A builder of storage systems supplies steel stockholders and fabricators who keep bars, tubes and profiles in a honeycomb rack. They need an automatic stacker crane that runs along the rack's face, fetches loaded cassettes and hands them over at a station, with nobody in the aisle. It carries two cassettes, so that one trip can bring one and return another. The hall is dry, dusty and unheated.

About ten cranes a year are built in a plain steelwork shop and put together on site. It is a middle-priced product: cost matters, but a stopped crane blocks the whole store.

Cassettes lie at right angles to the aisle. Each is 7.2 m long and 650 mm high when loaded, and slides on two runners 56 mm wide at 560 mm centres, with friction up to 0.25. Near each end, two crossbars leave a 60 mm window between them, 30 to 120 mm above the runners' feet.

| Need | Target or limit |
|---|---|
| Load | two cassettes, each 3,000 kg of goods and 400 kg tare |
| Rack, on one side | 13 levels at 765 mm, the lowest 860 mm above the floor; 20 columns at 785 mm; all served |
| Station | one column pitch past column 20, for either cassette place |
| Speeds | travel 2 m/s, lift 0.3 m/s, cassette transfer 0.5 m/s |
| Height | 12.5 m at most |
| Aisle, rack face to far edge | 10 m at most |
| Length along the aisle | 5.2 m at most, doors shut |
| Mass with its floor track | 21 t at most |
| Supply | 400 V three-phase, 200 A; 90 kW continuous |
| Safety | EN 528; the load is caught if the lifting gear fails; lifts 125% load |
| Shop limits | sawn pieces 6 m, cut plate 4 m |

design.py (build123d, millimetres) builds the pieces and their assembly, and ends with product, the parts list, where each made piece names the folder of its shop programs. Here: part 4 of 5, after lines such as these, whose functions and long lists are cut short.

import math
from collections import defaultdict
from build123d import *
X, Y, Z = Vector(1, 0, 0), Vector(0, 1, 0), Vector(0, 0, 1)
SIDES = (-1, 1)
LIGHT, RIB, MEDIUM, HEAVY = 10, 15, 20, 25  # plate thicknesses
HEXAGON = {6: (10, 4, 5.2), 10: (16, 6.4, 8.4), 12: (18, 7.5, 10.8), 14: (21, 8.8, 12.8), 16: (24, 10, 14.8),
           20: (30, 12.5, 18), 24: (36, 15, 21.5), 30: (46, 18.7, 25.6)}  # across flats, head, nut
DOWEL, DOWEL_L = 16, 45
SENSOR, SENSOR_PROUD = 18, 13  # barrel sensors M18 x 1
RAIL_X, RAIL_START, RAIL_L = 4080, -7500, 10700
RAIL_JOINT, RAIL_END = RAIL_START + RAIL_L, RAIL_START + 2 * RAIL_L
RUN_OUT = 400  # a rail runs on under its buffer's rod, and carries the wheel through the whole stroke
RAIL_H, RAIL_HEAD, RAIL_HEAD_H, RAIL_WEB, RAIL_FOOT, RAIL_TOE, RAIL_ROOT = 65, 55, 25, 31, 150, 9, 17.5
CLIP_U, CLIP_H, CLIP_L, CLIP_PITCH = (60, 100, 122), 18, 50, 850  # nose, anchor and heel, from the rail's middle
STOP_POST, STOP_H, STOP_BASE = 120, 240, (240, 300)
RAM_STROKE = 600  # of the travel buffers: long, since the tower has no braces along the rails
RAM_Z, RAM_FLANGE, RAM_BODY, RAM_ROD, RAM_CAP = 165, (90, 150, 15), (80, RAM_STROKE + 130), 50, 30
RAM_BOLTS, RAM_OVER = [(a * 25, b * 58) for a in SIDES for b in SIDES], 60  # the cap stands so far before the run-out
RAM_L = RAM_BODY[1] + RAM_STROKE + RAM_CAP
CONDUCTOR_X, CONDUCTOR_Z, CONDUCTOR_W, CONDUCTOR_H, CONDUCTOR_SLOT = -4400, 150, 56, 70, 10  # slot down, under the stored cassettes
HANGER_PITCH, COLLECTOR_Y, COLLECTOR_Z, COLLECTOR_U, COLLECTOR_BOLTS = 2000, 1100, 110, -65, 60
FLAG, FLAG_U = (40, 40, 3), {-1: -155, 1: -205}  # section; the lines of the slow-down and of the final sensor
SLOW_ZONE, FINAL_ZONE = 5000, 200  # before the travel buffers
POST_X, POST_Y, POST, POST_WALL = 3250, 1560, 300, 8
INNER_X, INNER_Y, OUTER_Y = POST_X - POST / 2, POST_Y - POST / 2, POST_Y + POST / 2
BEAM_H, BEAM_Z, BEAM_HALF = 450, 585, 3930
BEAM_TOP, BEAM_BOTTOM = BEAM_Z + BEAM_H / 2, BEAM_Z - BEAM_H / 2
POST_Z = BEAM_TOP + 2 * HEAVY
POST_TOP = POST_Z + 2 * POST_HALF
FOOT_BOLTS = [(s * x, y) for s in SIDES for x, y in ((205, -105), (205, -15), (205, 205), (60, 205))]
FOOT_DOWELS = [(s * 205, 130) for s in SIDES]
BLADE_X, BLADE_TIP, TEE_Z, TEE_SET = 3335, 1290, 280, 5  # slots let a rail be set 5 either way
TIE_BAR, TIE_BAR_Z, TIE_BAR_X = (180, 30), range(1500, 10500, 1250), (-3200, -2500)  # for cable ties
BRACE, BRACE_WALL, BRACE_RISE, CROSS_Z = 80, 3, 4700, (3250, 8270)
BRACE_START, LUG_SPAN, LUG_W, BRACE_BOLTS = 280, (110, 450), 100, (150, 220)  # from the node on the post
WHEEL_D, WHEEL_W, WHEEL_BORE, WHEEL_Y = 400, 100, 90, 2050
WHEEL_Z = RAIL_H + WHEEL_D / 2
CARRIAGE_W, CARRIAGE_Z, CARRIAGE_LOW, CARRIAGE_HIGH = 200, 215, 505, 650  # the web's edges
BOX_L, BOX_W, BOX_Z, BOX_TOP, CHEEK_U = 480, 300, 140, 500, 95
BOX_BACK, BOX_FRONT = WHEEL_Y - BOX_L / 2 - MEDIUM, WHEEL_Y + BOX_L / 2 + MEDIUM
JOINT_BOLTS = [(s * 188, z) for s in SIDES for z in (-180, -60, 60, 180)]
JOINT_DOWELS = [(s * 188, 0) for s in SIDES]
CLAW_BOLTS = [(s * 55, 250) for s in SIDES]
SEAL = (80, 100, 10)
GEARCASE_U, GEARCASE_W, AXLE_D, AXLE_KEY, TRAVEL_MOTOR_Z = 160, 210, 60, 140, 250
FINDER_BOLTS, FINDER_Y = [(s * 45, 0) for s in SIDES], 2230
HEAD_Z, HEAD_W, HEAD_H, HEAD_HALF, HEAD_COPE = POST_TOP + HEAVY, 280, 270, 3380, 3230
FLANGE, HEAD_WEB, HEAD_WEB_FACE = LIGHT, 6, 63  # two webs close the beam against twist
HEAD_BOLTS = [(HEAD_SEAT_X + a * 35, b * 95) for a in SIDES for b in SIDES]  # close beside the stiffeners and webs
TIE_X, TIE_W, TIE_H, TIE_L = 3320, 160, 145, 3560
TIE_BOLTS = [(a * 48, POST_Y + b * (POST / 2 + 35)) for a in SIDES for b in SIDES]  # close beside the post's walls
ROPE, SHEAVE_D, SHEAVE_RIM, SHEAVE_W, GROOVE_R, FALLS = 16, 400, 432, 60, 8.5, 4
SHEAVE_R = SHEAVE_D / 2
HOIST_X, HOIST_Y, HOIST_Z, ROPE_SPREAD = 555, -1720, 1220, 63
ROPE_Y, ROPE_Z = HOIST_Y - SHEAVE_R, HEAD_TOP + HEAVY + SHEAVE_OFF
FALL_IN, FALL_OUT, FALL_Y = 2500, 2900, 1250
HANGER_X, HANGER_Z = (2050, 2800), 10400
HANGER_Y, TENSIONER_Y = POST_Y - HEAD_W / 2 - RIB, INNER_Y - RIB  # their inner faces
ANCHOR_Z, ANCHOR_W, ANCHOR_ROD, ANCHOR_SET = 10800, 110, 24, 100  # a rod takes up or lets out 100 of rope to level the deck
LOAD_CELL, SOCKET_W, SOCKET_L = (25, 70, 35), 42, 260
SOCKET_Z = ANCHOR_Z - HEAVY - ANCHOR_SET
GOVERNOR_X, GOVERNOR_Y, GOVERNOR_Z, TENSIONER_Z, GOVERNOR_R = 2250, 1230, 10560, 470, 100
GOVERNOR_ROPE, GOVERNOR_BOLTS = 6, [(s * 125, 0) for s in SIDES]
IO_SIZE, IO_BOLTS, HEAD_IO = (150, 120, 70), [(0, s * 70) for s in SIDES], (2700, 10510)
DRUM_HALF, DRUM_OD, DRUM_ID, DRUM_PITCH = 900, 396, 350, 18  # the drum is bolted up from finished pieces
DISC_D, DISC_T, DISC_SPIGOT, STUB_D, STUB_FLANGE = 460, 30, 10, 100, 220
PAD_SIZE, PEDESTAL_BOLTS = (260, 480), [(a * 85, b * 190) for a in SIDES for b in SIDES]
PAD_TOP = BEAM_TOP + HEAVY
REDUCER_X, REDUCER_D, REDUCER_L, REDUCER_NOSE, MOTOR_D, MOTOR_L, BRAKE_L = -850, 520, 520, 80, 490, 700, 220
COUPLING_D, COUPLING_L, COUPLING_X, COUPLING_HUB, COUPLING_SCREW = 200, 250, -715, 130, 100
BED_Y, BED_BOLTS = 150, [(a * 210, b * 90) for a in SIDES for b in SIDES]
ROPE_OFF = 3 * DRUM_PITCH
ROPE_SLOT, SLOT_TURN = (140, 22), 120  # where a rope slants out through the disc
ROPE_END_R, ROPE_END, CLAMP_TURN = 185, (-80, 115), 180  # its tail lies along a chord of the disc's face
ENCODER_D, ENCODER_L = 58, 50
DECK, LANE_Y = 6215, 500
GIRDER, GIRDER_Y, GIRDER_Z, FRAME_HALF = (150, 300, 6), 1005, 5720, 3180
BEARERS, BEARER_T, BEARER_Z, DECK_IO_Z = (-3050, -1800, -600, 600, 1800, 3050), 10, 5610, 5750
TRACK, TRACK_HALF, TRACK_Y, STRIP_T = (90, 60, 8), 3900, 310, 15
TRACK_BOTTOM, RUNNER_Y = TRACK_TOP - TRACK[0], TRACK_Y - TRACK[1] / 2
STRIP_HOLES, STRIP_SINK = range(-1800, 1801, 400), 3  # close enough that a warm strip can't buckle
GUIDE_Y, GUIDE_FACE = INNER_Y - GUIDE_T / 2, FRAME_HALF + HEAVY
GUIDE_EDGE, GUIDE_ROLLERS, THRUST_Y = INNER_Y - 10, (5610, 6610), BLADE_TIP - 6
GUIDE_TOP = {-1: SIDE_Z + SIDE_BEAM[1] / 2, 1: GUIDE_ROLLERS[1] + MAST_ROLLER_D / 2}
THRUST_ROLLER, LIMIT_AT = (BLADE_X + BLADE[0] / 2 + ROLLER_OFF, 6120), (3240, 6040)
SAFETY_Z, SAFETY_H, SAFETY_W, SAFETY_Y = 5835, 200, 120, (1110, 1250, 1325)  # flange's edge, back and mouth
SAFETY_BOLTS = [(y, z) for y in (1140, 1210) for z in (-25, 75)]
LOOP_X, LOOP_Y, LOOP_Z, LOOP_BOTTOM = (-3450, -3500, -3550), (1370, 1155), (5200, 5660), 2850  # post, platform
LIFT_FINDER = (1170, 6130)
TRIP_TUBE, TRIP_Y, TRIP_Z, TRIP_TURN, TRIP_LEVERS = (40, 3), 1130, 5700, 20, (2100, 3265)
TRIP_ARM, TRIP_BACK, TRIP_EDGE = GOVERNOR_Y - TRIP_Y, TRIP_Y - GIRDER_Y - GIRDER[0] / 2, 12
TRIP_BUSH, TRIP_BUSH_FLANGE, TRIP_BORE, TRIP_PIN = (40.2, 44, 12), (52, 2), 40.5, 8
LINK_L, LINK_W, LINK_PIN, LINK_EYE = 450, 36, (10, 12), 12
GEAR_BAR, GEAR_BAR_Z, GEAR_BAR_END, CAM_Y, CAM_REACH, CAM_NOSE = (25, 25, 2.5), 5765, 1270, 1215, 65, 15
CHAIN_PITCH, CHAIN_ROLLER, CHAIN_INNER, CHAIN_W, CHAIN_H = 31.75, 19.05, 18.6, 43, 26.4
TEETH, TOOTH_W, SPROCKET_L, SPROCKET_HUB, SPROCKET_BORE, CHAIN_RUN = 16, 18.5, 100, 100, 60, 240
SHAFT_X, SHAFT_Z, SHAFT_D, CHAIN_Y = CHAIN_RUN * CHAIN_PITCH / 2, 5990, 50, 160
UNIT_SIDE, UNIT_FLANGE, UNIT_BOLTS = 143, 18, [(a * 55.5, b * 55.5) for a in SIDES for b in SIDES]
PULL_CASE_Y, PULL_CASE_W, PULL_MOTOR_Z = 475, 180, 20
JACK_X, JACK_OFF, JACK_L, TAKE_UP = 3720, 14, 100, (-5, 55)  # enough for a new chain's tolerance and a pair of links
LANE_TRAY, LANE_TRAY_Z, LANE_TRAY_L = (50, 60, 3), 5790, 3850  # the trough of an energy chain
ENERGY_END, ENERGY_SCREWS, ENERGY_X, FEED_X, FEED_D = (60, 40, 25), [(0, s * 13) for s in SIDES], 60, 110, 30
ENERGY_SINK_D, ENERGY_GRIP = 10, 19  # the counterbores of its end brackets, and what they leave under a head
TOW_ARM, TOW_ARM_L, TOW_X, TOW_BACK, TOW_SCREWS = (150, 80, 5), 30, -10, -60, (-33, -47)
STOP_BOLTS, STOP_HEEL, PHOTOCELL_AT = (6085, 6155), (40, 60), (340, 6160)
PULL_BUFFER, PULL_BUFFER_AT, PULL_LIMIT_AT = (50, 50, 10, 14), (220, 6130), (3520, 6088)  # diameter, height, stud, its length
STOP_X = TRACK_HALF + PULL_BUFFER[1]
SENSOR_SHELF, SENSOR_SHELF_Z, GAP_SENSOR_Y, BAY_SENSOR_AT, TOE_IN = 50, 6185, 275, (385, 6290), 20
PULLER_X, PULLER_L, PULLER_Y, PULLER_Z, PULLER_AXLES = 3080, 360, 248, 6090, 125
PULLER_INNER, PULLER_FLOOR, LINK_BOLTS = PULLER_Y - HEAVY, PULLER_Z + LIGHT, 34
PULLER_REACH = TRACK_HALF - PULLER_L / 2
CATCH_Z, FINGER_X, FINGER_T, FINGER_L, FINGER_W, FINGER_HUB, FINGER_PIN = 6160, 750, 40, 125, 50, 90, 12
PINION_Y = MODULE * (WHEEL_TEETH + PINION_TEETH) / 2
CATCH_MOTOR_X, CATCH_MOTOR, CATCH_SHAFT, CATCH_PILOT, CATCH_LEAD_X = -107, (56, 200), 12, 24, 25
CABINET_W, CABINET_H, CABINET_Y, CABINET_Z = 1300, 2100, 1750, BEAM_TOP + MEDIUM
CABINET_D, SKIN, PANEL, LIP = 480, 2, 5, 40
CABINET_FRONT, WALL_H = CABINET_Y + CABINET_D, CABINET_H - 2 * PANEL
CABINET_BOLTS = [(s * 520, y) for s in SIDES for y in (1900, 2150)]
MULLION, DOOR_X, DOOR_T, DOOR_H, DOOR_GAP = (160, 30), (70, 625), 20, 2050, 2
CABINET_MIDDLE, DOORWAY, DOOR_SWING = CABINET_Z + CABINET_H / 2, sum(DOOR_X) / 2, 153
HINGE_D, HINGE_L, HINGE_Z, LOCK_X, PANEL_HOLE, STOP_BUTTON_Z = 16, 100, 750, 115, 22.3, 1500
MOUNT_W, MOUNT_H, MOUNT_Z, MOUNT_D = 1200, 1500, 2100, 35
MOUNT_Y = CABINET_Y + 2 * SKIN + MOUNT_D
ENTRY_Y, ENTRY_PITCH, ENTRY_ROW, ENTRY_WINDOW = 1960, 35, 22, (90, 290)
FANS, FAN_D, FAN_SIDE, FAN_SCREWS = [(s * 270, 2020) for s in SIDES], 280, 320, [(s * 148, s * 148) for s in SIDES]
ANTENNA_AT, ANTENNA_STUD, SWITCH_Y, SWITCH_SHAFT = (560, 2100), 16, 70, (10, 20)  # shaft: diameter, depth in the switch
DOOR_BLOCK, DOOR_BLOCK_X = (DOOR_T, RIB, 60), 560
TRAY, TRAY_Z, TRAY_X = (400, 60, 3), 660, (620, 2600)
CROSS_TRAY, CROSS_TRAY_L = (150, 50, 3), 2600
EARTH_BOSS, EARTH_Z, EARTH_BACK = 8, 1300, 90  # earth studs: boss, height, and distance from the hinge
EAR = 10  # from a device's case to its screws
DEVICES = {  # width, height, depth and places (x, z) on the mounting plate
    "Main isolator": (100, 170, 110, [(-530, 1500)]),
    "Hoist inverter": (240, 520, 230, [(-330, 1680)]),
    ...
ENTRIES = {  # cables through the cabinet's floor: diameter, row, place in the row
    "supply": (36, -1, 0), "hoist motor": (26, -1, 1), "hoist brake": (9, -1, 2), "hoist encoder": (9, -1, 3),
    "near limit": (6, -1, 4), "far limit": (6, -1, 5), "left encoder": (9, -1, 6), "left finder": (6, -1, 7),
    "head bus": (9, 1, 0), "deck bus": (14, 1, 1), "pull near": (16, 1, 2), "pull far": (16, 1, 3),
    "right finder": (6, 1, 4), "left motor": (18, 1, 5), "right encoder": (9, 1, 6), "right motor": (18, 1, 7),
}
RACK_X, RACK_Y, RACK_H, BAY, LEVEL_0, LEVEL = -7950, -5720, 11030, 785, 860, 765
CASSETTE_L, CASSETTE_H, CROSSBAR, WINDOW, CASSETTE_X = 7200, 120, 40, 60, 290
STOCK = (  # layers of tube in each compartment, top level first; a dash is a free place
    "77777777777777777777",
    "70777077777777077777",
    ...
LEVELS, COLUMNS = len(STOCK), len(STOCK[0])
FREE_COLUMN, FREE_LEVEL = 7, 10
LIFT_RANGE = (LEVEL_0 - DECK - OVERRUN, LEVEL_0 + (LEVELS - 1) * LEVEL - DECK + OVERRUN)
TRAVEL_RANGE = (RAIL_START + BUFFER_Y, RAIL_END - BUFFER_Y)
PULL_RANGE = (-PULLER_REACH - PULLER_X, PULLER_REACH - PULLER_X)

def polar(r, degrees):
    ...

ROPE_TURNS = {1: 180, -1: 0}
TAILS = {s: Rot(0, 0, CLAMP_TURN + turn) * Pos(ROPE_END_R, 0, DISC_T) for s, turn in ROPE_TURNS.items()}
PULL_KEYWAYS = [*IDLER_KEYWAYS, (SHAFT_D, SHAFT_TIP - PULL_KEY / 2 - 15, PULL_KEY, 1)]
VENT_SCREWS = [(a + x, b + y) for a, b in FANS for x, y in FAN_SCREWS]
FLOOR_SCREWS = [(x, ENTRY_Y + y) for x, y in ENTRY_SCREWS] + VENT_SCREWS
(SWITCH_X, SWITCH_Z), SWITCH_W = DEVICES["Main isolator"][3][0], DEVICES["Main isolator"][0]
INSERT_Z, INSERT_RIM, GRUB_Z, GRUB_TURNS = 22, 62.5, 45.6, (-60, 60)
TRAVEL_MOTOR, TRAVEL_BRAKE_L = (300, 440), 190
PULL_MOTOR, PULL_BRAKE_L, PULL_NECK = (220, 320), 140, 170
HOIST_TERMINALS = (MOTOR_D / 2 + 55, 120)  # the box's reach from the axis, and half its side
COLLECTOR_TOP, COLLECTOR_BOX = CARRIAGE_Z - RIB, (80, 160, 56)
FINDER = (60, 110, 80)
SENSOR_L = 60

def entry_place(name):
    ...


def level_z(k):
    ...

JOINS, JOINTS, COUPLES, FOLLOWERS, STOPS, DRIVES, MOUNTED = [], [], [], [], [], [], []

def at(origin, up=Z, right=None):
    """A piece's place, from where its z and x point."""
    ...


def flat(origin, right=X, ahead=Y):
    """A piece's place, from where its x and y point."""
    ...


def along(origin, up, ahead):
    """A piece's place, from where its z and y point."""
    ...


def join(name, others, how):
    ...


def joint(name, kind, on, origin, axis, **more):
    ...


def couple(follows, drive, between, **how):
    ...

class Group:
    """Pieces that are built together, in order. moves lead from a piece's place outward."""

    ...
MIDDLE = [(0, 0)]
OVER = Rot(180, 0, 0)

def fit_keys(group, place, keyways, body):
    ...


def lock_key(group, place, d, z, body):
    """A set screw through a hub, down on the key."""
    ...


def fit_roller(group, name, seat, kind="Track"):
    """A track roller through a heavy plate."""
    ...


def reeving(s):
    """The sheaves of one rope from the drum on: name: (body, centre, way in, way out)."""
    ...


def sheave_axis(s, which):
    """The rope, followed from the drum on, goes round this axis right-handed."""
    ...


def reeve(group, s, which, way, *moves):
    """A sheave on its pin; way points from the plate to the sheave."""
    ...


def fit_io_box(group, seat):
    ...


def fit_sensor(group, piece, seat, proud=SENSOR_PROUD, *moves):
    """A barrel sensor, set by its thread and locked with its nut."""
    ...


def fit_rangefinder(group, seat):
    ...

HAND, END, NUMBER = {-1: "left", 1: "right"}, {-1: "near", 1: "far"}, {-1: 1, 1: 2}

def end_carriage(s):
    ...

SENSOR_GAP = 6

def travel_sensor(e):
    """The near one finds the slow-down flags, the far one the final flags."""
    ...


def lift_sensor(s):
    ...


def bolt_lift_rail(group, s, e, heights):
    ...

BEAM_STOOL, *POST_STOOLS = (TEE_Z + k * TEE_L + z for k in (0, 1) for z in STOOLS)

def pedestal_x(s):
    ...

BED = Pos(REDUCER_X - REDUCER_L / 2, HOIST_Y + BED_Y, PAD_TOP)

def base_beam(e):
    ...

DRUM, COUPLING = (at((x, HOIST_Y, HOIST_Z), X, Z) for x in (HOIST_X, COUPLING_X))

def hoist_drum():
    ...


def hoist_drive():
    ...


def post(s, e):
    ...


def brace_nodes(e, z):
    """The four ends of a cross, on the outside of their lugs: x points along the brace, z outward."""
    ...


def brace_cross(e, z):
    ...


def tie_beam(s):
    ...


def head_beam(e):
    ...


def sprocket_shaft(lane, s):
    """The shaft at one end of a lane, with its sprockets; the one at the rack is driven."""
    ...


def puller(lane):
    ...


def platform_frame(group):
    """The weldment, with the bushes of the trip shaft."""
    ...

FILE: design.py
def fit_fall_arrest(group):
    """The trip shaft with its levers and links, and a pair of safety gears on one bar at each end."""
    centre, levers, halves = Vector(0, -TRIP_Y, TRIP_Z), {}, {}
    name = joint("trip shaft", "hinge", "platform", centre, -X, range=(0, TRIP_TURN))
    tube = Group(name, name)
    for s in SIDES:
        halves[s] = tube.put("Trip shaft half", along(centre, X * s, Z), X * s * 50, weld=list(halves.values()))
        levers[s, 0] = group.put("Trip lever", flat(centre + X * s * TRIP_LEVERS[0], -Y, Z), Y * -300, body=name)
    group.take(tube, X * 2 * (TRIP_LEVERS[1] + MEDIUM))
    for s in SIDES:
        levers[s, 1] = group.put("Trip lever", flat(centre + X * s * TRIP_LEVERS[1], -Y, Z), X * s * 100, body=name)
        for k, x in enumerate(TRIP_LEVERS):
            group.put(f"Spring pin {TRIP_PIN}x60", at(centre + X * s * x), Z * -150, body=name, press=[halves[s], levers[s, k]])
        eye = centre + Vector(s * (TRIP_LEVERS[0] + MEDIUM / 2), -TRIP_ARM, 0)
        link = joint(f"{HAND[s]} trip link", "hinge", name, eye, X, slack=True)  # it swings freely on its pin, and its rope keeps it upright
        group.put("Trip link", flat(eye + X * s * LINK_PIN[1] / 2, Y, Z), X * s * 30, Z * -500, body=link)
        group.screws("Shoulder screw, thread lock", at(eye, X * s), MIDDLE, body=name)
        hub = Vector(s * BLADE_X, 0, GEAR_BAR_Z)
        body = joint(f"{HAND[s]} gear bar", "hinge", "platform", hub, Y * s, range=(0, 30))
        bar = Group(body, body)
        square = bar.put("Gear bar", at(hub, Y))
        cam = bar.put("Gear cam", flat(hub - Y * CAM_Y, X * s, Z), Y * -100, weld=square)
        for e in SIDES:
            case = flat((s * GUIDE_FACE, e * SAFETY_Y[1], SAFETY_Z), X * s, Y * e)
            group.unit([("Safety gear" if s == e else "Left-hand safety gear", case),
                        ("Safety gear hub", at(hub + Y * e * SAFETY_Y[1], Y * e), body)], Y * e * 300)
            group.screws("Bolt M20x45", along((s * (GUIDE_FACE + MEDIUM), 0, SAFETY_Z), X * s, Z), [(s * e * y, z) for y, z in SAFETY_BOLTS])
            if e < 0:
                group.take(bar, Y * 25, X * s * 80, Y * 2 * GEAR_BAR_END)
        FOLLOWERS.append({"joint": body, "between": [cam, levers[s, 1]], "toward": -1})
    STOPS.extend({"joint": name, "at": turn, "between": [levers[-1, 0], "Girder half-1"]} for turn in (0, TRIP_TURN))

def fit_lane(group, lane):
    name, middle, sprockets = f"{END[lane]} puller", lane * LANE_Y, {}
    for s in SIDES:
        spindle, sprockets[s] = sprocket_shaft(lane, s)
        group.take(spindle, X * s * 250)
        fit_sensor(group, "Limit sensor", pull_sensor(s, lane), PULL_SENSOR_PROUD, Z * 300)
        for a in SIDES:
            seat = at((s * SHAFT_X, middle + a * TRACK_Y, SHAFT_Z), Y * a, X * s)
            off = 260 if s < 0 and a == lane else 70
            group.unit([("Flanged bearing housing", seat), ("Flanged bearing insert", seat, spindle.name)], Y * a * off, X * s * 200)
            for turn in GRUB_TURNS:
                group.screws("Set screw M10x10, thread lock", seat * Rot(0, 0, turn) * at((SHAFT_D / 2 + 10, 0, GRUB_Z), X), MIDDLE, body=spindle.name)
            group.screws("Bolt M14x55" if s > 0 else "Bolt M14x35", seat * Pos(0, 0, UNIT_FLANGE), UNIT_BOLTS, Y * a * 50, X * s * 300)
            if s > 0:
                group.put("Nut M14", [seat * Pos(x, y, -MEDIUM) * OVER for x, y in UNIT_BOLTS], Y * -a * 20, X * 350)
                jack, y = Group(f"{END[lane]} lane {END[a]} jack screw", "platform"), seat.position.Y + a * JACK_OFF
                jack.put(f"Bolt M12x{JACK_L}", at((SHAFT_X - UNIT_SIDE / 2 - JACK_L, y, SHAFT_Z), -X, Z))
                jack.put("Nut M12", at((JACK_X - MEDIUM / 2, y, SHAFT_Z), -X, Z), X * JACK_L)
                group.take(jack, X * -JACK_L)
    axis, body = at((-SHAFT_X, middle, SHAFT_Z), Y * lane, Z), f"{END[lane]} pull shaft"
    fit_keys(group, axis, PULL_KEYWAYS[-1:], body)
    centre = axis.position + Y * lane * PULL_CASE_Y
    motor = at(centre + Vector(PULL_NECK, 0, PULL_MOTOR_Z), X, Z)
    drive = group.unit([("Pull gearbox", flat(centre + Y * PULL_CASE_W / 2, X, Z)),
                        ("Pull output", axis * Pos(0, 0, PULL_CASE_Y - PULL_CASE_W / 2), body)], Y * lane * 200)
    group.unit([("Pull motor", motor), ("Pull brake", motor * Pos(0, 0, PULL_MOTOR[1])),
                ("Pull encoder", motor * Pos(0, 0, PULL_MOTOR[1] + PULL_BRAKE_L))], X * 60, Z * 500)
    group.screws("Bolt M20x40, thread lock", axis * Pos(0, 0, PULL_CASE_Y + PULL_CASE_W / 2), MIDDLE, body=body)
    DRIVES.append({"joint": name, "by": drive[:2], "rated": 10000, "peak": 15000, "speed": 500, "brake": True})
    chains = [group.copy("Roller chain", flat((0, middle + a * CHAIN_Y, SHAFT_Z), X, Z)) for a in SIDES]
    group.steps.append({"put": chains, "in_place": "threaded"})
    links = [at((PULLER_X, middle + a * CHAIN_Y, PULLER_Z)) for a in SIDES]
    link, _ = group.put("Chain attachment", links, Z * 300, body=name)
    couple(body, name, [sprockets[-1][-1], link], belt=chains[0], ratio=360 / (TEETH * CHAIN_PITCH))
    for a, chain in zip(SIDES, chains):
        couple(f"{END[lane]} idler shaft", body, [sprockets[1][a], sprockets[-1][a]], belt=chain)
    fixed = at((ENERGY_X, middle, LANE_TRAY_Z + LANE_TRAY[2]))
    group.put("Energy chain end", fixed, Z * 500)
    group.screws("Cap screw M5x25", fixed * Pos(0, 0, ENERGY_GRIP), ENERGY_SCREWS)
    tow, moving = Group(f"{END[lane]} tow arm", name), at((PULLER_X + TOW_X, middle, PULLER_Z - TOW_ARM[0]), -Z)
    tow.put("Tow arm", flat((PULLER_X + TOW_X, middle + TOW_BACK, PULLER_Z - TOW_ARM[0] / 2), Z, Y))
    tow.put("Energy chain end", moving, Z * -50)
    tow.screws("Cap screw M5x25", moving * Pos(0, 0, ENERGY_GRIP), ENERGY_SCREWS)
    group.take(puller(lane), X * 1700)
    group.take(tow, X * 300, Y * -65, Z * 450)
    group.screws("Cap screw M6x16", Pos(PULLER_X + TOW_X, middle, PULLER_FLOOR), [(0, y) for y in TOW_SCREWS], body=name)
    for link in links:
        group.screws("Bolt M10x25, thread lock", link * Pos(0, 0, LIGHT), [(0, a * LINK_BOLTS) for a in SIDES], body=name)
    for s in SIDES:
        for a in SIDES:
            fitted, buffer = track_stop(lane, s, a)
            group.take(fitted, X * s * 100)
            face = along((s * (STOP_X + RIB), middle + a * (TRACK_Y - MEDIUM / 2), 0), X * s, Z)
            group.screws("Bolt M10x30", face, [(0, z) for z in STOP_BOLTS])
        STOPS.append({"joint": name, "at": PULL_RANGE[s > 0], "between": [f"Puller side-{2 * NUMBER[lane]}", buffer]})
    strips = [(s * TRACK_HALF / 2, middle + a * RUNNER_Y) for s in SIDES for a in SIDES]
    group.put("Slide strip", [Pos(x, y, DECK) for x, y in strips], Z * 200)
    group.screws("Sunk screw M8x20, thread lock", Pos(0, 0, DECK - STRIP_SINK), [(x + hole, y) for x, y in strips for hole in STRIP_HOLES])


PULL_SENSOR_PROUD = TRACK_Y - MEDIUM - PULLER_Y - SENSOR_GAP


def pull_sensor(s, lane):
    """The puller's side covers it 380 before the buffers, for the slow-down, and leaves it 20 before them, for the final limit."""
    return at((s * PULL_LIMIT_AT[0], lane * (LANE_Y + TRACK_Y - MEDIUM), PULL_LIMIT_AT[1]), Y * -lane)


def level_sensor(s, lane):
    """Finds the edge of the rack's transom, or of a station."""
    return at((s * (STOP_X + RIB), lane * (LANE_Y + PHOTOCELL_AT[0]), PHOTOCELL_AT[1]), X * s)


def gap_sensor(s, lane):
    """Looks up at the runner of a cassette that overhangs the platform."""
    return at((s * (STOP_X + RIB + SENSOR_SHELF / 2), lane * (LANE_Y - GAP_SENSOR_Y), SENSOR_SHELF_Z))


def bay_sensor(lane):
    """Looks past the lane at the end crossbar of a stored cassette."""
    way = Vector(*polar(1, 180 - lane * TOE_IN))
    return along(Vector(-STOP_X - RIB - SENSOR_SHELF / 2, lane * (LANE_Y - BAY_SENSOR_AT[0]), BAY_SENSOR_AT[1]) + way * LIGHT / 2, way, Z)


def track_stop(lane, s, a):
    """A stop with its buffer and photocells."""
    group = Group(f"{END[lane]} lane {HAND[s]} {END[a]} stop", "platform")
    stop = group.put("Track stop", flat((s * (STOP_X + RIB / 2), lane * LANE_Y, DECK), Y * a, Z))
    if a != lane:
        place = flat((s * (STOP_X + RIB), lane * LANE_Y, SENSOR_SHELF_Z - LIGHT / 2), X * s, Y * a)
        shelf = group.put("Sensor shelf", place, X * s * 50, weld=stop)
        if s < 0:
            group.put("Sensor post", bay_sensor(lane) * Pos(0, 0, -LIGHT / 2), Z * 50, weld=shelf)
            fit_sensor(group, "Photocell", bay_sensor(lane))
    fit_sensor(group, "Photocell", level_sensor(s, lane) if a == lane else gap_sensor(s, lane))
    seat = at((s * STOP_X, lane * LANE_Y + a * PULL_BUFFER_AT[0], PULL_BUFFER_AT[1]), X * -s)
    return group, group.put("Puller buffer", seat, X * -s * 50)


DECK_IO_X = BEARERS[-1] + BEARER_T / 2
CORNERS = [(s, e) for e in SIDES for s in SIDES]


def platform():
    group = Group("platform", "platform")
    platform_frame(group)
    for s, e in CORNERS:
        reeve(group, s, f"{END[e]} deck", Y * -e, Z * 800)
        fit_roller(group, f"{HAND[s]} {END[e]} thrust roller", at((s * THRUST_ROLLER[0], e * THRUST_Y, THRUST_ROLLER[1]), Y * e))
    for s in SIDES:
        for level, z in zip(("lower", "upper"), GUIDE_ROLLERS):
            fit_roller(group, f"{HAND[s]} {level} guide roller", at((s * GUIDE_FACE, GUIDE_Y, z), X * s), "Mast")
    fit_fall_arrest(group)
    for lane in SIDES:
        fit_lane(group, lane)
    for s in SIDES:
        fit_io_box(group, along((s * DECK_IO_X, 0, DECK_IO_Z), X * s, Z))
        proud = -THRUST_Y - lift_sensor(s).Y
        fit_sensor(group, "Limit sensor", at(lift_sensor(s) + Y * proud, -Y), proud)
    fit_rangefinder(group, along((-FRAME_HALF - HEAVY, -LIFT_FINDER[0], LIFT_FINDER[1]), -X, Z))
    group.put("Cable gland", [at((x, LOOP_Y[1], LOOP_Z[1] + LIGHT / 2)) for x in LOOP_X], Z * 50)
    return group


FLOOR = Pos(0, 0, CABINET_Z + PANEL)
STOP_BUTTON = at((0, CABINET_FRONT, STOP_BUTTON_Z), Y)


def hinges(s):
    return [Pos(s * (DOOR_X[1] + HINGE_D / 2), CABINET_FRONT + HINGE_D / 2, CABINET_MIDDLE + v * HINGE_Z) for v in SIDES]


def earth_seats(s):
    """The ends of a door's earth strap: on the side wall, and on the door."""
    return (at((s * (CABINET_W / 2 - SKIN), CABINET_FRONT - EARTH_BACK, EARTH_Z), X * -s),
            at((s * (DOOR_X[1] - EARTH_BACK), CABINET_FRONT + DOOR_GAP + DOOR_T - SKIN, EARTH_Z), -Y))


def fit_earth_stud(group, seat, sheet):
    group.put("Earth stud", seat, Plane(seat).z_dir * 30, weld=sheet)
    group.screws("Nut M6", seat * Pos(0, 0, EARTH_BOSS), MIDDLE)


def cabinet():
    group, middle = Group("cabinet"), CABINET_MIDDLE
    floor = group.put("Cabinet floor", at((0, CABINET_Y, CABINET_Z + PANEL / 2)))
    sides = [group.put(piece, along((s * CABINET_W / 2, CABINET_Y + CABINET_D / 2, middle), X * -s, Z), Z * 100, weld=floor)
             for s, piece in zip(SIDES, ("Cabinet switch side", "Cabinet side"))]
    back = group.put("Cabinet back", flat((0, CABINET_Y + 1.5 * SKIN, middle), X, Z), Z * CABINET_H, weld=[floor, *sides])
    group.put("Mounting plate", at((0, MOUNT_Y, MOUNT_Z), -Y), Y * CABINET_D, weld=back)
    mullion = group.put("Cabinet mullion", at((0, CABINET_FRONT, middle), -Y), Y * 100, weld=floor)
    roof = group.put("Cabinet roof", at((0, CABINET_Y, CABINET_Z + CABINET_H - PANEL / 2)), Z * 100, weld=[*sides, back, mullion])
    for s, wall in zip(SIDES, sides):
        group.put("Hinge pin half", hinges(s), Y * 50, weld=wall)
        for v, sheet in zip(SIDES, (floor, roof)):
            group.put("Cabinet sill", flat((0, CABINET_FRONT - SKIN / 2, middle + v * WALL_H / 2), X * s, Z * -v), Y * 50, weld=sheet)
        over_door = (s * DOOR_BLOCK_X, CABINET_FRONT + DOOR_GAP + DOOR_T / 2, middle + (WALL_H - DOOR_BLOCK[1]) / 2)
        group.put("Door block", flat(over_door, Y, Z), Y * 50, weld=roof)
        fit_earth_stud(group, earth_seats(s)[0], wall)
    handle = at((-CABINET_W / 2, MOUNT_Y + SWITCH_Y, SWITCH_Z), -X)
    joint("main switch", "hinge", "crane", handle.position, X)
    group.unit([("Isolator handle base", handle), ("Isolator handle", handle, "main switch")], X * -150)
    group.put("Isolator handle nut", handle * Pos(0, 0, -SKIN) * OVER, X * 110, Y * CABINET_D)
    for _, x, z, name in sorted((abs(x), x, z, name) for name, (*_, spots) in DEVICES.items() for x, z in spots):
        seat, out = along((x, MOUNT_Y, z), Y, Z), (X * (math.copysign(DOORWAY, x) - x), Y * CABINET_D)
        off_shaft = [X * (SWITCH_SHAFT[1] + 5)] if name == "Main isolator" else []
        group.put(name, seat, *off_shaft, Y * (240 if abs(x) > 200 else 10), *out)
        group.screws("Cap screw M5x12", seat * Pos(0, 0, 5), [(0, s * (DEVICES[name][1] / 2 + EAR)) for s in SIDES], Y * 200, *out)
    group.unit([("Stop button body", STOP_BUTTON), ("Stop button head", STOP_BUTTON)], Y * 50)
    group.screws("Stop button nut", STOP_BUTTON * Pos(0, 0, -SKIN) * OVER, MIDDLE, X * DOORWAY, Y * 200)
    group.put("Stop button contacts", STOP_BUTTON * Pos(0, 0, -30), Y * -60, X * DOORWAY, Y * 200)
    group.put("Antenna", Pos(*ANTENNA_AT, CABINET_Z + CABINET_H), Z * 50)
    return group


def fit_door(group, s):
    lock = at((s * LOCK_X, CABINET_FRONT + DOOR_GAP + DOOR_T, CABINET_MIDDLE), Y, X * -s)
    name = joint(f"{HAND[s]} door", "hinge", "crane", hinges(s)[0].position, Z * -s, range=(0, DOOR_SWING),
                 after={f"{HAND[s]} latch": 90}, lifts_off=True)
    latch, door = joint(f"{HAND[s]} latch", "hinge", name, lock.position, Y), Group(name, name)
    leaf = door.put("Cabinet door", at((s * DOORWAY, lock.position.Y, CABINET_MIDDLE), -Y, X * s))
    door.put("Hinge socket half", hinges(s), X * s * 50, weld=leaf)
    caps = [flat((s * DOORWAY, lock.position.Y, CABINET_MIDDLE + v * (DOOR_H + SKIN) / 2), X, -Y) for v in SIDES]
    door.put("Door cap", caps, Y * 50, weld=leaf)
    fit_earth_stud(door, earth_seats(s)[1], leaf)
    door.unit([("Latch housing", lock), ("Latch spindle", lock, latch)], Y * 80)
    door.screws("Latch nut", lock * Pos(0, 0, -SKIN) * OVER, MIDDLE)
    group.take(door, Z * 15, Y * 100)
    group.steps[-1]["turn"] = {"at": tuple(hinges(s)[0].position), "axis": tuple(Z * -s), "angle": 90}  # it is hung while it stands open
    group.put("Latch tongue", lock, Y * -120, X * s * (FANS[1][0] - LOCK_X), Z * CABINET_H, body=latch)


def column_y(j):
    return RACK_Y + (j + 0.5) * BAY


BUNDLES = {"7": "Stored bundle", "5": "Stored part bundle", "2": "Stored remnant"}


def store(site):
    for j in range(COLUMNS):
        bay, _ = site.unit([(piece, Pos(RACK_X, RACK_Y + j * BAY, 0), "aisle") for piece in ("Rack bay", "Rack pads")], Y * 100)
        MOUNTED.append(bay)
    MOUNTED.append(site.put("Rack end frame", Pos(RACK_X, RACK_Y + COLUMNS * BAY, 0), Y * 100, body="aisle"))
    cassettes, bundles = [], []
    for k, row in enumerate(reversed(STOCK)):
        for j, layers in enumerate(row):
            place = Pos(RACK_X, column_y(j), level_z(k))
            if layers != "-":
                cassettes.append(site.copy("Stored cassette", place, "aisle"))
                join(cassettes[-1], f"Rack pads-{j + 1}", "rests")
            if layers in BUNDLES:
                bundles.append(site.copy(BUNDLES[layers], place * Pos(0, 0, CASSETTE_H), "aisle"))
                join(bundles[-1], cassettes[-1], "rests")
    for names in (cassettes, bundles):
        site.step(names, [X * CASSETTE_L])


def erect():
    """The order on site."""
    site = Group("site")
    joint("travel", "slide", "aisle", (0, 0, RAIL_H), Y, moves="crane", range=TRAVEL_RANGE)
    joint("lift", "slide", "crane", (0, 0, DECK), Z, moves="platform", range=LIFT_RANGE)
    store(site)
    for e in SIDES:
        places = [along((s * RAIL_X, RAIL_JOINT + e * (RAIL_L + RUN_OUT) / 2, 0), Y, Z) for s in SIDES]
        MOUNTED.extend(site.put("Floor rail", places, Z * 100, body="aisle"))
    last = (RAIL_L + RUN_OUT) // CLIP_PITCH
    clips = [flat((s * RAIL_X, RAIL_JOINT + k * CLIP_PITCH, 0), X * a, Z) for s in SIDES for a in SIDES for k in range(-last, last + 1)]
    MOUNTED.extend(site.put("Rail clip", clips, Z * 100, body="aisle"))
    for piece, sensor, zone in (("Slowing flag", travel_sensor(-1), SLOW_ZONE), ("Limit flag", travel_sensor(1), FINAL_ZONE)):
        middles = [sensor.Y + TRAVEL_RANGE[e > 0] + e * (RAM_STROKE - zone) / 2 for e in SIDES]
        MOUNTED.extend(site.put(piece, [flat((sensor.X - FLAG[1] / 2, y, FLAG[0] / 2), Z, X) for y in middles], Z * 100, body="aisle"))
    places = [along((CONDUCTOR_X, y, 0), -Y, Z) for y in range(RAIL_START + HANGER_PITCH // 2, RAIL_END, HANGER_PITCH)]
    hangers, trolley = site.put("Conductor hanger", places, Z * 100, body="aisle"), Pos(CONDUCTOR_X, COLLECTOR_Y, 0)
    MOUNTED.extend(hangers)
    conductor, *_ = site.unit([("Conductor rail", along((CONDUCTOR_X, RAIL_JOINT, CONDUCTOR_Z), Y, Z), "aisle"),
                               ("Current collector", trolley), ("Collector fork", trolley)], Y * 2 * RAIL_L)
    join(conductor, hangers, "clamp")
    for s in SIDES:
        site.take(end_carriage(s), Z * 300)
    site.screws("Bolt M10x25, thread lock", at((COLLECTOR_U - RAIL_X, COLLECTOR_Y, COLLECTOR_TOP - LIGHT), -Z), [(0, s * COLLECTOR_BOLTS) for s in SIDES])
    for e in SIDES:
        site.take(base_beam(e), Z * 600)
        for s in SIDES:
            face = along((s * BEAM_HALF, e * POST_Y, BEAM_Z), X * -s, Z)
            site.screws("Dowel", face * Pos(0, 0, -DOWEL_L), JOINT_DOWELS, press=f"Beam end plate-{CORNERS.index((s, e)) + 1}")
            site.screws("Bolt M20x45", face, JOINT_BOLTS)  # grade 8.8, tightened to 137 kN on blasted faces without paint
    site.take(hoist_drum(), Y * -600)
    site.screws("Bolt M20x40, thread lock", Pos(0, HOIST_Y, PAD_TOP + MEDIUM), [(pedestal_x(s) + x, y) for x, y in PEDESTAL_BOLTS for s in SIDES])
    site.take(hoist_drive(), X * -130, Y * -700)
    site.screws("Bolt M20x40, thread lock", BED * Pos(0, 0, MEDIUM), BED_BOLTS)
    for s in SIDES:
        lock_key(site, COUPLING, SEAL[0], s * COUPLING_SCREW, "drum")
    for number, (s, e) in enumerate(CORNERS, 1):
        if (s, e) == (-1, 1):
            site.take(platform(), Y * 3500)
        site.take(post(s, e), Z * (GUIDE_TOP[1] if e > 0 else 700), Y * e * 600)  # a far post's channel comes down over its rollers
        face = along((s * POST_X, e * POST_Y, POST_Z), Z, Y * e)
        site.screws("Dowel", face * Pos(0, 0, -DOWEL_L), FOOT_DOWELS, press=f"Post seat-{number}")
        site.screws("Bolt M20x45", face, FOOT_BOLTS)
        bolt_lift_rail(site, s, e, [BEAM_STOOL])
    STOPS.append({"joint": "lift", "at": LIFT_RANGE[1], "between": ["Top striker-1", "Buffer-5"]})
    for e in SIDES:
        for z in CROSS_Z:
            site.take(brace_cross(e, z), Y * e * 400)
            for s in SIDES:
                seats = [brace_nodes(e, z)[s, v] * Pos(reach, 0) for v in SIDES for reach in BRACE_BOLTS]
                site.put("Bolt M20x50, thread lock", seats, Y * e * 100)
                site.put("Nut M20", [seat * Pos(0, 0, -LIGHT - RIB) * OVER for seat in seats], Y * -e * 50, X * -s * 400, Y * e * 600)
    for s in SIDES:
        site.take(tie_beam(s), Z * 200)
        site.screws("Bolt M20x30, thread lock", Pos(s * TIE_X, 0, HEAD_Z + FLANGE), [(x, e * y) for x, y in TIE_BOLTS for e in SIDES])
    for e in SIDES:
        site.take(head_beam(e), Z * 800)
        site.screws("Bolt M20x30, thread lock", Pos(0, e * POST_Y, HEAD_Z + FLANGE), [(s * x, y) for x, y in HEAD_BOLTS for s in SIDES])
    site.take(cabinet(), Y * 600)
    site.screws("Bolt M12x20, thread lock", FLOOR, CABINET_BOLTS)
    site.put("Cable entry frame", FLOOR * Pos(0, ENTRY_Y, 3), Z * 50, X * -DOORWAY, Y * CABINET_D)
    site.put("Filter fan", [FLOOR * Pos(x, y) for x, y in FANS], Z * 50)
    site.screws("Cap screw M6x20", FLOOR * Pos(0, 0, 6), FLOOR_SCREWS)
    for s in SIDES:
        fit_door(site, s)
    roof = Pos(0, 0, CABINET_Z + CABINET_H)
    site.put("Outlet filter", [roof * Pos(x, y) for x, y in FANS], Z * 50)
    site.screws("Cap screw M5x12", roof * Pos(0, 0, 6), VENT_SCREWS)
    for s, e in CORNERS:
        face, end = along((s * RAIL_X, e * (BOX_FRONT + MEDIUM), 0), Y * e, Z), (RAIL_START, RAIL_END)[e > 0]
        claw = site.put("Rail claw", face * Pos(0, 0, -MEDIUM / 2), Y * (end - e * BOX_BACK))
        site.screws("Bolt M16x40", face, CLAW_BOLTS)
        stop, front = Group(f"{HAND[s]} {END[e]} end stop", "aisle"), end + e * (RAM_L - RAM_OVER)
        MOUNTED.append(stop.put("Stop base", Pos(s * RAIL_X, front + e * STOP_POST / 2, MEDIUM / 2)))
        place = flat((s * RAIL_X, front + e * STOP_POST / 2, MEDIUM + STOP_H / 2), X * -e, Y * -e)
        pillar = stop.put("Stop post", place, Z * 100, weld=MOUNTED[-1])
        if e > 0:
            stop.put("Laser target", flat((s * RAIL_X, front + STOP_POST + LIGHT / 2, MEDIUM), X, Z), Y * 100, weld=pillar)
        seat = along((s * RAIL_X, front, RAM_Z), Y * -e, Z)
        _, rod = stop.unit([("Travel buffer", seat), ("Travel buffer rod", seat)], Y * -e * 100)
        stop.screws("Bolt M12x30", seat * Pos(0, 0, RAM_FLANGE[2]), RAM_BOLTS)
        site.take(stop, Z * 300)
        if s > 0:
            STOPS.append({"joint": "travel", "at": TRAVEL_RANGE[e > 0], "between": [claw, rod]})
    for lane in SIDES:
        place = Pos(CASSETTE_X, lane * LANE_Y, DECK)
        name = joint(f"{END[lane]} cassette", "slide", "platform", place.position, X, range=(RACK_X - CASSETTE_X, 0), comes_out=True, lifts_off=True,
                     after={**address(lane), f"{END[lane]} catch": 90})
        cassette = site.put("Cassette", place, Z * 700, body=name)
        site.put("Tube bundle", place * Pos(0, 0, CASSETTE_H), Z * 700, body=name, rests=cassette)
    return site.steps


def address(lane):
    """Travel and lift that bring a lane in front of the free compartment."""
    return {"travel": column_y(FREE_COLUMN) - lane * LANE_Y, "lift": level_z(FREE_LEVEL) - DECK}


# ---------------------------------------------------------------- ropes and cables

def cable(d, through, finish="black rubber"):
    return {"d": d, "finish": finish, "through": [[body, tuple(point), tuple(way.normalized())] for body, point, way in through]}


def wrap(body, centre, axis, radius, enters, degrees):
    """Points of a rope on its way round a wheel."""
    ways = [enters.rotate(Axis((0, 0, 0), axis), turn) for turn in range(0, degrees + 1, 45)]
    return [(body, centre + way.cross(axis) * radius, way) for way in ways]


def hoist_rope(s):
    """From its clamps on the drum's right disc, through the slot, round the drum and seven sheaves, to the wedge socket."""
    lead, leaves = 2 * DRUM_PITCH, HOIST_X + ROPE_OFF + s * ROPE_SPREAD
    disc, half = DRUM * Pos(0, 0, DRUM_HALF), ROPE_SLOT[0] / 2
    slot = disc * Rot(0, 0, SLOT_TURN + ROPE_TURNS[s]) * Pos(DRUM_OD / 2 + 2, 0, 0)
    marks = [(disc * TAILS[s], ROPE_END[0], ROPE / 2, 0), (slot, half, DISC_T + ROPE / 2, 0), (slot, 0, DISC_T / 2, 0.5), (slot, -half + 10, -ROPE / 2, 0.1)]
    through = [("drum", (seat * Pos(0, y, z)).position, -Plane(seat).y_dir - X * slope) for seat, y, z, slope in marks]
    wound = (DRUM_HALF - ROPE / 2 - ROPE_OFF - s * ROPE_SPREAD) / lead * 360
    for turn in range(int(wound // 45 - 1) * 45, 0, -45):
        out = (-Y).rotate(Axis.X, turn)
        centre = Vector(leaves + lead * turn / 360, HOIST_Y, HOIST_Z)
        through.append(("drum", centre + out * SHEAVE_R, out.cross(X) * math.pi * SHEAVE_D - X * lead))
    through.append(("crane", Vector(leaves, ROPE_Y, HOIST_Z), Z))
    for which, (body, centre, enters, out) in reeving(s).items():
        through += wrap(body, centre, sheave_axis(s, which), SHEAVE_R, enters, round(enters.get_angle(out)))
    return cable(ROPE, [*through, ("crane", Vector(s * FALL_IN, -FALL_Y, SOCKET_Z - SOCKET_L), Z)], "zinc steel")


def governor_rope(s):
    eye = Vector(s * (TRIP_LEVERS[0] + MEDIUM / 2 + LINK_PIN[1] + 2), -GOVERNOR_Y, TRIP_Z + LINK_L)
    turns = [point for z, way in ((GOVERNOR_Z, Z), (TENSIONER_Z, -Z))
             for point in wrap("crane", Vector(s * GOVERNOR_X, -GOVERNOR_Y, z), Y * s, GOVERNOR_R, way, 180)]
    link, below = f"{HAND[s]} trip link", Vector(s * (GOVERNOR_X - GOVERNOR_R), -GOVERNOR_Y, TRIP_Z)
    return cable(GOVERNOR_ROPE, [(link, eye, Z), *turns, (link, below, Z), (link, eye, Z)], "zinc steel")


def lead(d, body, *route, **look):
    """A cable along corner points, which are rounded; a body's name in the route passes the rest to that body."""
    marks = []
    for item in route:
        if isinstance(item, str):
            body = item
        else:
            marks.append((body, Vector(item)))
    legs = [b - a for (_, a), (_, b) in zip(marks, marks[1:])]
    through = [(*marks[0], legs[0])]
    for k, (body, corner) in enumerate(marks[1:-1]):
        before, after = legs[k], legs[k + 1]
        room = min(before.length * (0.9 if k == 0 else 0.49), after.length * (0.9 if k == len(legs) - 2 else 0.49))
        back = min(4.5 * d * math.tan(math.radians(before.get_angle(after)) / 2) + d / 2, room)
        through += [(body, corner - before.normalized() * back, before), (body, corner + after.normalized() * back, after)]
    return cable(d, [*through, (*marks[-1], legs[-1])], **look)


def terminal(device, side, k=0, x=0, y=60):
    """A point on the top (1) or bottom (-1) of a device in the cabinet."""
    _, high, _, spots = DEVICES[device]
    return Vector(spots[k][0] + x, MOUNT_Y + y, spots[k][1] + side * high / 2)


def outgoing(name, start, route):
    """A cable from a terminal through the cabinet's floor into a tray; route(y, z) goes on from there."""
    d, row, _ = ENTRIES[name]
    x, y = entry_place(name)
    y, z = ENTRY_Y + y, TRAY_Z + 30 - 15 * row
    return lead(d, "crane", start, (start.X, start.Y, CABINET_Z + 420), (x, y, CABINET_Z + 150), (x, y, z), *route(y, z))


EARTH = "#7fb030 plastic"


def earth_strap(s):
    wall, door = ((seat * Pos(0, 0, EARTH_BOSS + 2)).position - Z * 7 for seat in earth_seats(s))
    slack = Vector(door.X, wall.Y, EARTH_Z - 150)
    return lead(4, "crane", wall, wall - Z * 100, slack, f"{HAND[s]} door", door - Z * 100, door, finish=EARTH)


def cabinet_wiring():
    def bridge(d, a, b, z):
        return lead(d, "crane", a, (a.X, a.Y, z), (b.X, b.Y, z), b)

    inverters = [("Hoist inverter", 0, -80), ("Travel inverter", 0, -50), ("Pull inverter", 0, -20), ("Pull inverter", 1, 60),
                 ("Travel inverter", 1, 10)]  # with the place of its terminal on the fuse block
    duct, button = MOUNT_Z - 80, STOP_BUTTON.position - Y * 47
    plc, fans = terminal("Safety PLC", 1, x=70, y=110), [Vector(x, y, CABINET_Z + PANEL + 70) for x, y in FANS]
    radio, antenna = terminal("Wireless client", 1), Vector(*ANTENNA_AT, CABINET_Z + CABINET_H - 12)
    supply = terminal("Control supply", -1, x=40, y=110)
    coils, upper = [terminal("Safety PLC", 1, x=-75, y=y) for y in (100, 115)], terminal("Contactor", -1, 1, x=30, y=115)
    bond, wall = terminal("Earth bar", 1, x=-10, y=20), 30 - CABINET_W / 2
    frame = Vector(*CABINET_BOLTS[0], CABINET_Z + PANEL + HEXAGON[12][1])  # this bolt earths the crane's steel
    return [
        lead(28, "crane", terminal("Main isolator", 1), terminal("Contactor", -1)),
        lead(28, "crane", terminal("Contactor", 1), terminal("Contactor", -1, 1)),
        bridge(26, terminal("Contactor", 1, 1), terminal("Line filter", 1), MOUNT_Z + 660),
        bridge(26, terminal("Line filter", -1), terminal("Regenerative supply", -1, x=-100), duct + 60),
        bridge(24, terminal("Regenerative supply", 1, y=110), terminal("DC fuse block", 1, y=110), MOUNT_Z + 720),
        *[bridge(12 if n else 20, terminal("DC fuse block", -1, x=x, y=90 + 20 * n), terminal(name, 1, k, y=90 + 20 * n), duct + 15)
          for n, (name, k, x) in enumerate(inverters)],  # DC link
        *[bridge(6, terminal("Safety PLC", 1, x=-60, y=20 + 10 * n), terminal(name, 1, k, x=25, y=20 + 10 * n), duct - 40)
          for n, (name, k, _) in enumerate(inverters)],  # field bus and safe torque off
        bridge(6, coils[0], terminal("Contactor", -1, x=30, y=100), duct - 20),
        lead(6, "crane", coils[1], (coils[1].X, upper.Y, duct - 20), (upper.X + 50, upper.Y, duct - 20), upper + Vector(50, 0, -50), upper - Z * 50, upper),
        bridge(8, terminal("Main isolator", 1, x=35, y=75), terminal("Control breaker", -1, y=75), duct - 55),
        bridge(8, terminal("Control breaker", 1), terminal("Control supply", 1), MOUNT_Z + 150),
        lead(10, "crane", terminal("Main isolator", 1, x=-20, y=20), terminal("Earth bar", -1, x=-20, y=20), finish=EARTH),  # the supply's earth core
        lead(10, "crane", bond, bond + Z * 50, (wall, bond.Y, bond.Z + 50), (wall, bond.Y, frame.Z + 200), frame + Z * 80, frame, finish=EARTH),
        *map(earth_strap, SIDES),
        bridge(8, terminal("Control supply", -1, x=15, y=75), terminal("Safety PLC", 1, x=-30, y=75), duct - 70),
        lead(6, "crane", terminal("Safety PLC", 1), terminal("Wireless client", -1)),
        lead(6, "crane", plc, plc + Z * 60, (plc.X, button.Y - 70, plc.Z + 60), (0, button.Y - 70, plc.Z + 60), button - Y * 70, button),
        lead(5, "crane", radio, radio + Z * 200, antenna - Z * 100, antenna),  # coaxial
        *[lead(6, "crane", supply, supply - Z * 60, (supply.X, fan.Y + 60, supply.Z - 60), (supply.X, fan.Y + 60, fan.Z + 200), fan + Z * 80, fan)
          for fan in fans],
    ]

def base_wiring():
    drop, under = -TRAY_X[1] - 150, BEAM_BOTTOM - 60
    motor_x = RAIL_X - GEARCASE_U - GEARCASE_W
    encoder_x = motor_x - TRAVEL_MOTOR[1] - TRAVEL_BRAKE_L - ENCODER_L
    box = Vector(REDUCER_X - REDUCER_L - MOTOR_L / 2, HOIST_Y + HOIST_TERMINALS[0] - 25, HOIST_Z - HOIST_TERMINALS[1])
    encoder = Vector(REDUCER_X - REDUCER_L - MOTOR_L - BRAKE_L - ENCODER_L, HOIST_Y, HOIST_Z)
    wall = 16 - INNER_Y

    def to_hoist(k, x, *end):
        """Under the far beam, along the left carriage, under the near beam and up its inner side."""
        tray, z, near = CARRIAGE_W / 2 + CROSS_TRAY[0] - RAIL_X - 30 - 30 * k, CARRIAGE_Z + 6, -INNER_Y - 50 - 30 * k
        return lambda y, high: [(drop, y, high), (drop, y, under), (-POST_X - 200, y, under), (tray, INNER_Y, z), (tray, near, z),
                                (-POST_X - 200, near, BEAM_BOTTOM - 18), (x - 450, near, BEAM_BOTTOM - 18), (x - 250, wall, BEAM_BOTTOM - 18),
                                (x, wall, BEAM_BOTTOM - 18), *end]

    def into_box(x):
        return box.X + x, (box.X + x, wall, BEAM_TOP + 60), box + Vector(x, 0, -80), box + X * x

    def to_limit(e):
        tail, z = travel_sensor(e) + Z * SENSOR_L, COLLECTOR_TOP - 20
        return lambda y, high: [(drop, y, high), (drop, y, z), (-POST_X, y, z), (380 - RAIL_X, POST_Y + 20 * e, z),
                                (tail.X, POST_Y + 20 * e, z), (tail.X, tail.Y, z), tail]

    shoe, crossing = Vector(CONDUCTOR_X - 10, COLLECTOR_Y + COLLECTOR_BOX[1] / 2, COLLECTOR_Z), POST_Y - 80
    cables = [
        outgoing("supply", terminal("Main isolator", -1), lambda y, z: [
            (drop, y, z), (drop, y, shoe.Z), (-POST_X, y, shoe.Z), (380 - RAIL_X, crossing, shoe.Z), (shoe.X, crossing, shoe.Z), shoe]),
        outgoing("hoist motor", terminal("Hoist inverter", -1, y=90), to_hoist(0, *into_box(0))),
        outgoing("hoist brake", terminal("Hoist inverter", -1, x=50, y=125), to_hoist(1, *into_box(-70))),
        outgoing("hoist encoder", terminal("Hoist inverter", -1, x=90, y=160),
                 to_hoist(2, encoder.X - 100, (encoder.X - 100, wall, HOIST_Z), encoder - X * 100, encoder)),
    ]
    for s in SIDES:
        level, over, k = WHEEL_Z + TRAVEL_MOTOR_Z, WHEEL_Z + TRAVEL_MOTOR_Z + TRAVEL_MOTOR[0] / 2, s > 0
        cables += [
            outgoing(f"{END[s]} limit", terminal("Safety PLC", -1, x=-50 + 10 * s, y=110), to_limit(s)),
            outgoing(f"{HAND[s]} motor", terminal("Travel inverter", -1, k, y=150), lambda y, z: [
                (-s * drop, y, z), (s * (encoder_x - 80), y, over + 35), (s * (motor_x - TRAVEL_MOTOR[1] / 2 - 70), y, over + 35)]),
            outgoing(f"{HAND[s]} encoder", terminal("Travel inverter", -1, k, x=-50, y=190), lambda y, z: [
                (-s * drop, y, z), (s * (encoder_x - 100), WHEEL_Y, level), (s * encoder_x, WHEEL_Y, level)]),
            outgoing(f"{HAND[s]} finder", terminal("Safety PLC", -1, x=10 * s, y=110), lambda y, z: [
                (-s * drop, y, z), (s * encoder_x, y, over + 70), (s * RAIL_X, y, over + 70), (s * RAIL_X, FINDER_Y, over + 70),
                (s * RAIL_X, FINDER_Y, BOX_TOP + MEDIUM + FINDER[2])]),
        ]
    return cables


RISER_Y = OUTER_Y + TIE_BAR[1] + 9  # cables lie on the tie bars; the ties are left out


def up_the_post(x, y, z):
    """From the tray to the back of the far left post."""
    return [(x, y, z), (x, y, POST_Z + 100), (x, RISER_Y, POST_Z + 400)]


def head_wiring():
    x, outside, tie, below = 60 - POST_X, -POST_X - 190, HEAD_Z + 50, ANCHOR_Z - 60
    y, low, high = IO_SIZE[2] / 2 - HANGER_Y, HEAD_IO[1] - IO_SIZE[1] / 2, HEAD_IO[1] + IO_SIZE[1] / 2
    to_ledge = [(HEAD_IO[0], y, high), (HEAD_IO[0], y, below), (HANGER_X[0] - 50, y, below), (HANGER_X[0] - 150, y, tie),
                (HANGER_X[0] - 350, 100 - POST_Y, HEAD_Z + FLANGE + 5)]
    cables = [
        outgoing("head bus", terminal("Safety PLC", -1, x=40), lambda lane, z: [
            *up_the_post(x, lane, z), (x, RISER_Y, POST_TOP - 100), (outside, RISER_Y, POST_TOP - 100), (outside, RISER_Y, tie),
            (outside, FALL_Y, tie), (-TIE_X - 30, FALL_Y - 200, tie), (-TIE_X - 30, -FALL_Y + 200, tie), (outside, y, tie),
            (outside, y, low - 50), (-HEAD_IO[0] - 40, y, low - 50), (-HEAD_IO[0] - 40, y, low)]),
        lead(9, "crane", *[(-a, b, c) for a, b, c in to_ledge], *to_ledge[::-1]),
    ]
    for s in SIDES:
        port, cell = s * (HEAD_IO[0] - 40), Vector(s * FALL_IN, LOAD_CELL[1] / 2 - FALL_Y, ANCHOR_Z + LOAD_CELL[2] / 2)
        cables += [lead(6, "crane", (port, y, low), (port, y, low - 40), (s * GOVERNOR_X, y, low - 40), (s * GOVERNOR_X, y, GOVERNOR_Z - 65)),
                   lead(6, "crane", (port, y, high), (port, y, cell.Z), (port, cell.Y + 60, cell.Z), cell + Y * 60, cell)]
    return cables


def sensor_tail(seat, more=0):
    return (seat * Pos(0, 0, SENSOR_PROUD - SENSOR_L - more)).position


def platform_wiring():
    face, side, top = DECK_IO_X + IO_SIZE[2], IO_SIZE[0] / 2, DECK_IO_Z + IO_SIZE[1] / 2
    motor_y, motor_z = LANE_Y + PULL_CASE_Y + 60, SHAFT_Z + PULL_MOTOR_Z + PULL_MOTOR[0] / 2 + 40
    across, under, hang = LANE_TRAY_Z - 20, DECK_IO_Z - 30, LOOP_Y[1]

    def loop(k, *rest):
        """Up the post, down in a hanging loop and up to the platform."""
        x, riser, over = LOOP_X[k], 20 - POST_X - 40 * k, LOOP_Z[0] + 250 - 30 * k
        return lambda y, z: [*up_the_post(riser, y, z), (riser, RISER_Y, over), (x, RISER_Y, over), (x, LOOP_Y[0], over),
                             (x, LOOP_Y[0], LOOP_BOTTOM), (x, hang, LOOP_BOTTOM), "platform", *rest]

    near, far, bus = LOOP_X
    finder, outboard = Vector(-GUIDE_FACE - FINDER[2], -LIFT_FINDER[0], LIFT_FINDER[1]), BLADE_X + 35
    cables = [
        outgoing("pull near", terminal("Pull inverter", -1, 0, y=120),
                 loop(0, (near, hang, across), (near, -hang, across), (near, -hang, motor_z), (near, -motor_y, motor_z))),
        outgoing("pull far", terminal("Pull inverter", -1, 1, y=160), loop(1, (far, hang, motor_z), (far, motor_y, motor_z))),
        outgoing("deck bus", terminal("Safety PLC", -1, x=65), loop(2, (bus, hang, across), (bus, 300, across), (bus, 55, under), (-face, 55, under))),
        lead(12, "platform", (30 - face, 0, top), (30 - face, 0, top + 60), (face - 30, 0, top + 60), (face - 30, 0, top)),
        lead(6, "platform", finder, (-outboard, finder.Y, finder.Z), (-outboard, finder.Y, under), (-outboard, 0, under), (-face, 0, under)),
    ]
    for s in SIDES:
        tail, x = lift_sensor(s) + Y * SENSOR_L, s * (outboard + 10)
        cables.append(lead(6, "platform", tail, tail + Y * 60, (x, tail.Y + 60, tail.Z), (x, tail.Y + 60, under), (x, -40, under), (s * face, -40, under)))
    for s, e in CORNERS:
        tail, limit, x = sensor_tail(level_sensor(s, e)), sensor_tail(pull_sensor(s, e), SENSOR_PROUD - PULL_SENSOR_PROUD), s * (face - 30)
        switch = Vector(s * (outboard + 15), e * SAFETY_Y[1], SAFETY_Z + 30)
        for k, seat in enumerate([gap_sensor(s, e), bay_sensor(e)][:1 + (s < 0)]):  # round the stop and along the inner track
            back, web, z = sensor_tail(seat, 45), e * (LANE_Y - TRACK_Y - 5), TRACK_BOTTOM - 17 + 30 * k
            cables.append(lead(6, "platform", sensor_tail(seat), back, (back.X, web - e * 70, z), (s * (SHAFT_X - 20), web - e * 70, z),
                               (s * JACK_X, web, z), (x - s * 15 * k, web, z), (x - s * 15 * k, web, across - 20), (x - s * 15 * k, e * side, across - 20)))
        cables += [lead(6, "platform", tail, (x, tail.Y, tail.Z), (x, tail.Y, across), (x, e * side, across)),
                   lead(6, "platform", limit, limit + Y * e * 35, (x + s * 15, limit.Y + e * 35, limit.Z), (x + s * 15, limit.Y + e * 35, across),
                        (x + s * 15, e * side, across)),
                   lead(6, "platform", switch, switch - Y * e * 40, (switch.X, switch.Y - e * 40, under - 15), (switch.X, e * 20, under - 15),
                        (s * face, e * 20, under - 15))]
    for lane in SIDES:
        middle, body, y = lane * LANE_Y, f"{END[lane]} puller", lane * 40
        low, high = LANE_TRAY_Z + LANE_TRAY[2] + ENERGY_END[2] / 2, PULLER_Z - TOW_ARM[0] - ENERGY_END[2] / 2
        bend = wrap("platform", Vector((PULLER_X - PULLER_REACH) / 2 - 80, middle, (low + high) / 2), Y, (high - low) / 2, -X, 180)
        fixed, moving = (Vector(x + EAR - ENERGY_END[0], middle, z) for x, z in ((ENERGY_X, low), (PULLER_X + TOW_X, high)))
        plug = Vector(PULLER_X + CATCH_LEAD_X, middle + PINION_Y, CATCH_Z - CATCH_MOTOR[0] / 2)
        feed = lead(9, "platform", (face - 30, y, top), (face - 30, y, top + 60), (400, y, top + 60), (400, middle - lane * 120, low - 70),
                    (FEED_X + 130, middle, low - 70), (FEED_X + 45, middle, low - 70), (FEED_X - 12, middle, low), fixed)
        tail = lead(9, body, moving, (plug.X, middle, high), (plug.X, middle, high + 70), (plug.X, plug.Y, PULLER_Z - 25), plug)
        cables += [cable(ENERGY_END[2], [("platform", fixed, -X), *bend, (body, moving, X)], "black plastic"),
                   {**feed, "through": feed["through"] + cable(9, bend)["through"] + tail["through"]}]
    return cables


# ---------------------------------------------------------------- list of pieces

S355 = "structural steel S355"
ORANGE, GREY, WHITE, DARK = "#ff9a00 paint", "#c4c4c8 paint", "#ebebee paint", "#66666a paint"


def made(material, finish, *names):
    return {name: {"folder": name.lower().replace(" ", "_"), "material": material, "finish": finish} for name in names}


def bought(what, material, finish, grams, **more):
    """The pieces of one unit, from their masses."""
    return {name: {"bought": what, "material": material, "finish": finish, "grams": mass, **more} for name, mass in grams.items()}


def thread(d, pitch, start, end, male=False):
    return {"male": male, "d": d, "pitch": pitch, "from": start, "to": end}


def stud(d, pitch, z0, z1):
    return [thread(d, pitch, (0, 0, z0), (0, 0, z1), male=True)]


BEARING_STEEL = "bearing steel 100Cr6"
TRACK_ROLLER = "track roller bearing NUKR 72, sealed, C 58 kN"
MAST_ROLLER = "track roller bearing NUKR 90 with cylindrical outer ring, sealed, C 79 kN"
FLANGED_UNIT = "square flange ball bearing unit UCF210, bore 50, sealed, C 35 kN"
CATCH_DRIVE = "planetary gear motor 56 mm, 24 V, 30 rpm, 10 N m, with holding brake and absolute encoder"
EMERGENCY_STOP = "mushroom emergency stop button for a 22 mm hole, turn to release, two NC contacts"
LATCH = "quarter-turn cabinet latch with key-locked wing knob, grip 52"
SWITCH_HANDLE = "padlockable side handle for the main switch, red on yellow, for a 22 mm hole, with shaft"
SAFETY_GEAR = "progressive wedge safety gear 40 kN for a 16 mm blade, with lifting hub, return spring and safety switch"
TRAVEL_BUFFER = f"hydraulic crane buffer, stroke {RAM_STROKE}, 12 kJ, 24 kN at most, rear flange and front foot"
RACK = "honeycomb rack, 13 levels, with polymer slide pads"
PANEL_THREAD = [thread(22, 1.5, (0, 0, 0), (0, 0, 6))]
PIECES = {
    **made(S355, ORANGE, "Limit flag", "Lift flag", "Guide rail", "Cable tie bar", "Cabinet floor", "Cabinet roof",
           "Carriage sole", "Carriage web", "Short stiffener", "Tall stiffener", "Carriage low flange",
           "Carriage high flange", "Step plate", "Joint plate", "Wheel box back", "Wheel cheek", "Wheel box front",
           "Wheel box top", "Roller shelf", "Rail claw", "Cross tray", "Base beam half", "Beam end plate", "Post seat",
           "Seat rib", "Buffer bracket", "Tensioner pad", "Hoist bed", "Beam tray", "Cabinet shelf", "Shelf console",
           "Post foot", "Post half", "Post cap", "Post cable arm", "Brace gusset", "Brace lug", "Through brace",
           "Mitred brace", "Tie bottom flange", "Tie web", "Tie top flange", "Head bottom flange", "Head web",
           "Head top flange", "Bearing cap", "Slowing flag", "Rail stool", "Tie stiffener", "Door block", "Head diaphragm",
           "Head stiffener"),
